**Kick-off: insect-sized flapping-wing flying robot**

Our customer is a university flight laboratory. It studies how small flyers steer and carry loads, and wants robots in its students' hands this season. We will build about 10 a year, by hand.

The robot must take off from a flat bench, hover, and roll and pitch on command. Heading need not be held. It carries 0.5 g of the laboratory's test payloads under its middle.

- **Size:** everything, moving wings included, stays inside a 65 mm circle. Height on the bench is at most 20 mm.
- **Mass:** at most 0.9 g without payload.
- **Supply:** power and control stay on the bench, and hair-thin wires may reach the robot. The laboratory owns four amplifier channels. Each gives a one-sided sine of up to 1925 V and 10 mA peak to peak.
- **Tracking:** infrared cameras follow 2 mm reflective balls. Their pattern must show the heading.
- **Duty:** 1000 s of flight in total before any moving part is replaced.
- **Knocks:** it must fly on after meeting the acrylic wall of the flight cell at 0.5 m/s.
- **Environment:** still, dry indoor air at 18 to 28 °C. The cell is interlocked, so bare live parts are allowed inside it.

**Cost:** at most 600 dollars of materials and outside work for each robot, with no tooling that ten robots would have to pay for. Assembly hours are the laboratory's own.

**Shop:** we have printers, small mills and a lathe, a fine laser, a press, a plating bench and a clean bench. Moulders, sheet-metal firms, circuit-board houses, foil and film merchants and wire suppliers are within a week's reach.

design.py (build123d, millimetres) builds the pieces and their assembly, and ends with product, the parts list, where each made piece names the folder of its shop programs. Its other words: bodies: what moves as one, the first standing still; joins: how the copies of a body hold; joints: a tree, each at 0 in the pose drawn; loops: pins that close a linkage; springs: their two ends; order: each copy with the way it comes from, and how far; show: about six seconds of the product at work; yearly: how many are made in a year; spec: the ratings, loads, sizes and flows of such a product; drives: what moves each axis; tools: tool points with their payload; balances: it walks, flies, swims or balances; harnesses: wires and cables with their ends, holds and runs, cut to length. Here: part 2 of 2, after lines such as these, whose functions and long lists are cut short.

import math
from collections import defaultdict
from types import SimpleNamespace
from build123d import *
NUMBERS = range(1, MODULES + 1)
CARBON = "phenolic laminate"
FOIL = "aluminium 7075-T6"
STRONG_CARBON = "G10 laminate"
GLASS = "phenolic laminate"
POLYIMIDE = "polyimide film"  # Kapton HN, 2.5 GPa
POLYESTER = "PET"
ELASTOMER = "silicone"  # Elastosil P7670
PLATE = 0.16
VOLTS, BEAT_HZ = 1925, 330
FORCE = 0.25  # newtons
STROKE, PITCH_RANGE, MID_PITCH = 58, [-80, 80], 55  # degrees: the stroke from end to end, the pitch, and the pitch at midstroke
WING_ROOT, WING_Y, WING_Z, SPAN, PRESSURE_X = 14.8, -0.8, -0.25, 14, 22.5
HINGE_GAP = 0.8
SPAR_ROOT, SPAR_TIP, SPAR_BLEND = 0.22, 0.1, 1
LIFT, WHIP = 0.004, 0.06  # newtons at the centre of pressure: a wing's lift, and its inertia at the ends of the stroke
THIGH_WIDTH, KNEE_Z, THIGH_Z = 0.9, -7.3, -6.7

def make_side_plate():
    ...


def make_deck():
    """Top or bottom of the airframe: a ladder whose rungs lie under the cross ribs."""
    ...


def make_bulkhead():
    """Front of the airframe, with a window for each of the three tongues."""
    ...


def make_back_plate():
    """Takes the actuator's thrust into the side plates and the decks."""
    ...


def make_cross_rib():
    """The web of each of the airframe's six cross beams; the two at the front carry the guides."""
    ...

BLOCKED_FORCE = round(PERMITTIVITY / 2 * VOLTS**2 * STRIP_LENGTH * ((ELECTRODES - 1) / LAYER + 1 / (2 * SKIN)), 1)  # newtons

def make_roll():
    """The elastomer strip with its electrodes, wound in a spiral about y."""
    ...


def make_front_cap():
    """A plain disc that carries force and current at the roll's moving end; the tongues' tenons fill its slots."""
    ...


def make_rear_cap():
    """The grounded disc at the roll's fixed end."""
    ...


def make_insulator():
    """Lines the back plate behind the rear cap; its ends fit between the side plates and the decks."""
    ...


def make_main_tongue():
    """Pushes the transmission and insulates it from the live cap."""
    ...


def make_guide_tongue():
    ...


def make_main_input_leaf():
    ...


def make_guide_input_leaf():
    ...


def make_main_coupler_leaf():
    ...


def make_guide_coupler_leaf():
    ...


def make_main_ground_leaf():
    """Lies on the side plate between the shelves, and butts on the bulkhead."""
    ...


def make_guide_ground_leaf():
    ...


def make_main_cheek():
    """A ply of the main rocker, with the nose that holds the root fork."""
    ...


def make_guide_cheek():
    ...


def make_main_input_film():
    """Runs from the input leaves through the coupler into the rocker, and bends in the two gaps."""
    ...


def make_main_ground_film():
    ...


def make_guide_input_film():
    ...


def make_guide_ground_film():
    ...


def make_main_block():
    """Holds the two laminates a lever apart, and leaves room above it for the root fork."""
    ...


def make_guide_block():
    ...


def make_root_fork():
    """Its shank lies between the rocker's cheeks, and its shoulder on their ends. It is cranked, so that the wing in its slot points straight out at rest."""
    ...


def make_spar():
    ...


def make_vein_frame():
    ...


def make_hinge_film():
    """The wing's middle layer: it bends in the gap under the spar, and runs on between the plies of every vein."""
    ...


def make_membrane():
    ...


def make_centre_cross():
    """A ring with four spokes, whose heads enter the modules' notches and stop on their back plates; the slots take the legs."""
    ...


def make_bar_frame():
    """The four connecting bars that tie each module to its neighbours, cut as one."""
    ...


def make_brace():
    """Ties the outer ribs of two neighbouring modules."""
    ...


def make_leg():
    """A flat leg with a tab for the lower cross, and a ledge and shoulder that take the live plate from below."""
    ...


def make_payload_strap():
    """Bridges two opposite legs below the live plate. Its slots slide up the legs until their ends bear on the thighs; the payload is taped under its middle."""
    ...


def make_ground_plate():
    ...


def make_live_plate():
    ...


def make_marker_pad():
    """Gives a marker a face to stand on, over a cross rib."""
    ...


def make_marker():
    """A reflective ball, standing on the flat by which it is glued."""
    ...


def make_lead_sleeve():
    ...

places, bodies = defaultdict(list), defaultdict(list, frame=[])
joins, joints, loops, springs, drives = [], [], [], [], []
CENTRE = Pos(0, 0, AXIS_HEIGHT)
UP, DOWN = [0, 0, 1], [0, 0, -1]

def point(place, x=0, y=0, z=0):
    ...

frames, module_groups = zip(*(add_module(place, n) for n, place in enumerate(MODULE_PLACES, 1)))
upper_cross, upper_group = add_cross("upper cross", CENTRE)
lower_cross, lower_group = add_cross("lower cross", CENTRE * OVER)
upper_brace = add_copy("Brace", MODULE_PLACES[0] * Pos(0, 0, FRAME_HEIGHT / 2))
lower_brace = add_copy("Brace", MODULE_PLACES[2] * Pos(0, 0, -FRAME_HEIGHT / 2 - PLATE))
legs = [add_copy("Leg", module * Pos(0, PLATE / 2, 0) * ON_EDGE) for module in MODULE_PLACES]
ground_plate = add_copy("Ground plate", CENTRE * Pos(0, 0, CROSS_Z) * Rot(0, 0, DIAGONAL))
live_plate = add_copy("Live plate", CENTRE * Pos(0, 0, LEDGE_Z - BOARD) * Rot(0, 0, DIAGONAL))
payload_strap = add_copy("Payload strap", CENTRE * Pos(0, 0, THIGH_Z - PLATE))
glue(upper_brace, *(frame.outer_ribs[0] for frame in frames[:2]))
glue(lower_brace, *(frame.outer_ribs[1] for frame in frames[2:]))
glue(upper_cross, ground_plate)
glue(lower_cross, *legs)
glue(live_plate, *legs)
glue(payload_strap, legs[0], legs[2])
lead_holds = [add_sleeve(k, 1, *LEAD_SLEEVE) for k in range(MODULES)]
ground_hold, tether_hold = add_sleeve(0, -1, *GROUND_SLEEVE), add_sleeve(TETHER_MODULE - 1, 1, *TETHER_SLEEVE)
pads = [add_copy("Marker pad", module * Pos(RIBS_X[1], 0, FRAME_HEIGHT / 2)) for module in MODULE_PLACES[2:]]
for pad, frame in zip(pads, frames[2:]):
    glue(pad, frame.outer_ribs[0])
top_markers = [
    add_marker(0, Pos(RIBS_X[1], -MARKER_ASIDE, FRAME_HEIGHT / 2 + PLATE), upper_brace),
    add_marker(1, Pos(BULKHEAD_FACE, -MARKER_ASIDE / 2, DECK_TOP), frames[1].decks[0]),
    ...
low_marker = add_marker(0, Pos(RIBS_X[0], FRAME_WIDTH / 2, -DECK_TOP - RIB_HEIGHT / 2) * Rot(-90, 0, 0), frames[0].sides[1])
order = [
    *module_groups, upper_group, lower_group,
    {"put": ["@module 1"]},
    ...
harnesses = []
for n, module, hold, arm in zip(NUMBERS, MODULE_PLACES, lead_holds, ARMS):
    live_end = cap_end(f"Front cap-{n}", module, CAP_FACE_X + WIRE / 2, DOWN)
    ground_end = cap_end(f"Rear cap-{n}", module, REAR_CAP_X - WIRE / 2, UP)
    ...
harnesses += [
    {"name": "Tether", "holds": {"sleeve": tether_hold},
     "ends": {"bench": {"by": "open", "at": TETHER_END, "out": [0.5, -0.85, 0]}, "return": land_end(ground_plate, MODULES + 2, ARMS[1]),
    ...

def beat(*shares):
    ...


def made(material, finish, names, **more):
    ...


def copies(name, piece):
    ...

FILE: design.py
if __name__ == "__main__":
    assembly = Compound(children=[
        *copies("Side plate", make_side_plate()),  # Side plate
        *copies("Deck", make_deck()),  # Deck
        *copies("Bulkhead", make_bulkhead()),  # Bulkhead
        *copies("Back plate", make_back_plate()),  # Back plate
        *copies("Cross rib", make_cross_rib()),  # Cross rib
        *copies("Roll", make_roll()),  # Roll
        *copies("Front cap", make_front_cap()),  # Front cap
        *copies("Rear cap", make_rear_cap()),  # Rear cap
        *copies("Insulator", make_insulator()),  # Insulator
        *copies("Main tongue", make_main_tongue()),  # Main tongue
        *copies("Guide tongue", make_guide_tongue()),  # Guide tongue
        *copies("Main input leaf", make_main_input_leaf()),  # Main input leaf
        *copies("Guide input leaf", make_guide_input_leaf()),  # Guide input leaf
        *copies("Main coupler leaf", make_main_coupler_leaf()),  # Main coupler leaf
        *copies("Guide coupler leaf", make_guide_coupler_leaf()),  # Guide coupler leaf
        *copies("Main ground leaf", make_main_ground_leaf()),  # Main ground leaf
        *copies("Guide ground leaf", make_guide_ground_leaf()),  # Guide ground leaf
        *copies("Main cheek", make_main_cheek()),  # Main cheek
        *copies("Guide cheek", make_guide_cheek()),  # Guide cheek
        *copies("Main input film", make_main_input_film()),  # Main input film
        *copies("Guide input film", make_guide_input_film()),  # Guide input film
        *copies("Main ground film", make_main_ground_film()),  # Main ground film
        *copies("Guide ground film", make_guide_ground_film()),  # Guide ground film
        *copies("Main block", make_main_block()),  # Main block
        *copies("Guide block", make_guide_block()),  # Guide block
        *copies("Root fork", make_root_fork()),  # Root fork
        *copies("Spar", make_spar()),  # Spar
        *copies("Hinge film", make_hinge_film()),  # Hinge film
        *copies("Vein frame", make_vein_frame()),  # Vein frame
        *copies("Membrane", make_membrane()),  # Membrane
        *copies("Centre cross", make_centre_cross()),  # Centre cross
        *copies("Bar frame", make_bar_frame()),  # Bar frame
        *copies("Brace", make_brace()),  # Brace
        *copies("Leg", make_leg()),  # Leg
        *copies("Ground plate", make_ground_plate()),  # Ground plate
        *copies("Live plate", make_live_plate()),  # Live plate
        *copies("Payload strap", make_payload_strap()),  # Payload strap
        *copies("Marker pad", make_marker_pad()),  # Marker pad
        *copies("Marker", make_marker()),  # Marker
        *copies("Lead sleeve", make_lead_sleeve()),  # Lead sleeve
    ])

product = {
    "name": "Four-winged soft-actuator microrobot",
    "yearly": 10,  # built by hand in one laboratory
    "pieces": {
        **made(CARBON, "#1c1c1a plastic", ["Side plate", "Deck", "Bulkhead", "Back plate", "Cross rib", "Main input leaf", "Guide input leaf", "Main coupler leaf",
                                           "Guide coupler leaf", "Main ground leaf", "Guide ground leaf", "Main cheek", "Guide cheek", "Main block", "Guide block",
                                           "Centre cross", "Bar frame", "Brace", "Payload strap", "Marker pad"]),
        **made(STRONG_CARBON, "#1c1c1a plastic", ["Root fork", "Vein frame"]),
        **made(FOIL, "#1c1c1a anodised", ["Spar", "Leg"]),
        **made(FOIL, "#1c1c1a plating", ["Front cap", "Rear cap"]),
        **made(GLASS, "#26261f plastic", ["Insulator", "Main tongue", "Guide tongue"]),
        **made(POLYIMIDE, "#e0b010 plastic", ["Main input film", "Guide input film", "Main ground film", "Guide ground film", "Hinge film"], flexible=True),
        **made(POLYESTER, "clear", ["Membrane"]),
        **made(ELASTOMER, "#6e6752 plastic", ["Roll"]),
        **made("FR4", "#cdbf94 plastic", ["Ground plate", "Live plate"]),
        "Marker": {"bought": "reflective motion-capture marker 2 mm", "material": "PS", "finish": "#b9b9ad paint", "grams": 0.004},
        "Lead sleeve": {"bought": "polyester micro tubing 0.5 x 0.35, 1.8 long", "material": "PET", "finish": "#c8442c plastic", "grams": 0.0004},
    },
    "bodies": dict(bodies),
    "joins": joins,
    "joints": joints,
    "loops": loops,
    "springs": springs,
    "drives": drives,
    "harnesses": harnesses,
    "tools": [{"on": payload_strap, "at": point(CENTRE, z=THIGH_Z - PLATE), "payload_kg": 0.0005}],
    "balances": True,
    "order": order,
    "show": [*beat(0.5, 0.5, 0.5, 0.5), *beat(1, 1, 1, 1), *beat(1, 1, 1, 1), *beat(1, 0.8, 0.5, 0.8), *beat(0.8, 1, 0.8, 0.5), *beat(1, 1, 1, 1), beat(0, 0, 0, 0)[0]],
    "spec": {"grams": 0.75, "size": [57, 57, None], "volts": VOLTS,
             "work": [{"drive": f"actuator {n}", "by": "motor", "out": f"stroke {n}", "travel": STROKE, "newtons": 0.043, "rated": FORCE} for n in NUMBERS],
             "loads": [{"on": "Spar-1", "newtons": LIFT, "way": UP, "at": point(CENTRE, PRESSURE_X, WING_Y, WING_Z + HINGE_GAP / 2 + SPAR_TIP)},
                       *({"on": spar, "newtons": WHIP / 2, "way": [0, 1, 0], "at": point(CENTRE, PRESSURE_X, WING_Y, WING_Z + HINGE_GAP / 2 + SPAR_TIP)} for spar in ("Spar-1", "Spar-2")),
                       *({"joint": f"actuator {n}", "newtons": BLOCKED_FORCE} for n in NUMBERS)]},
}
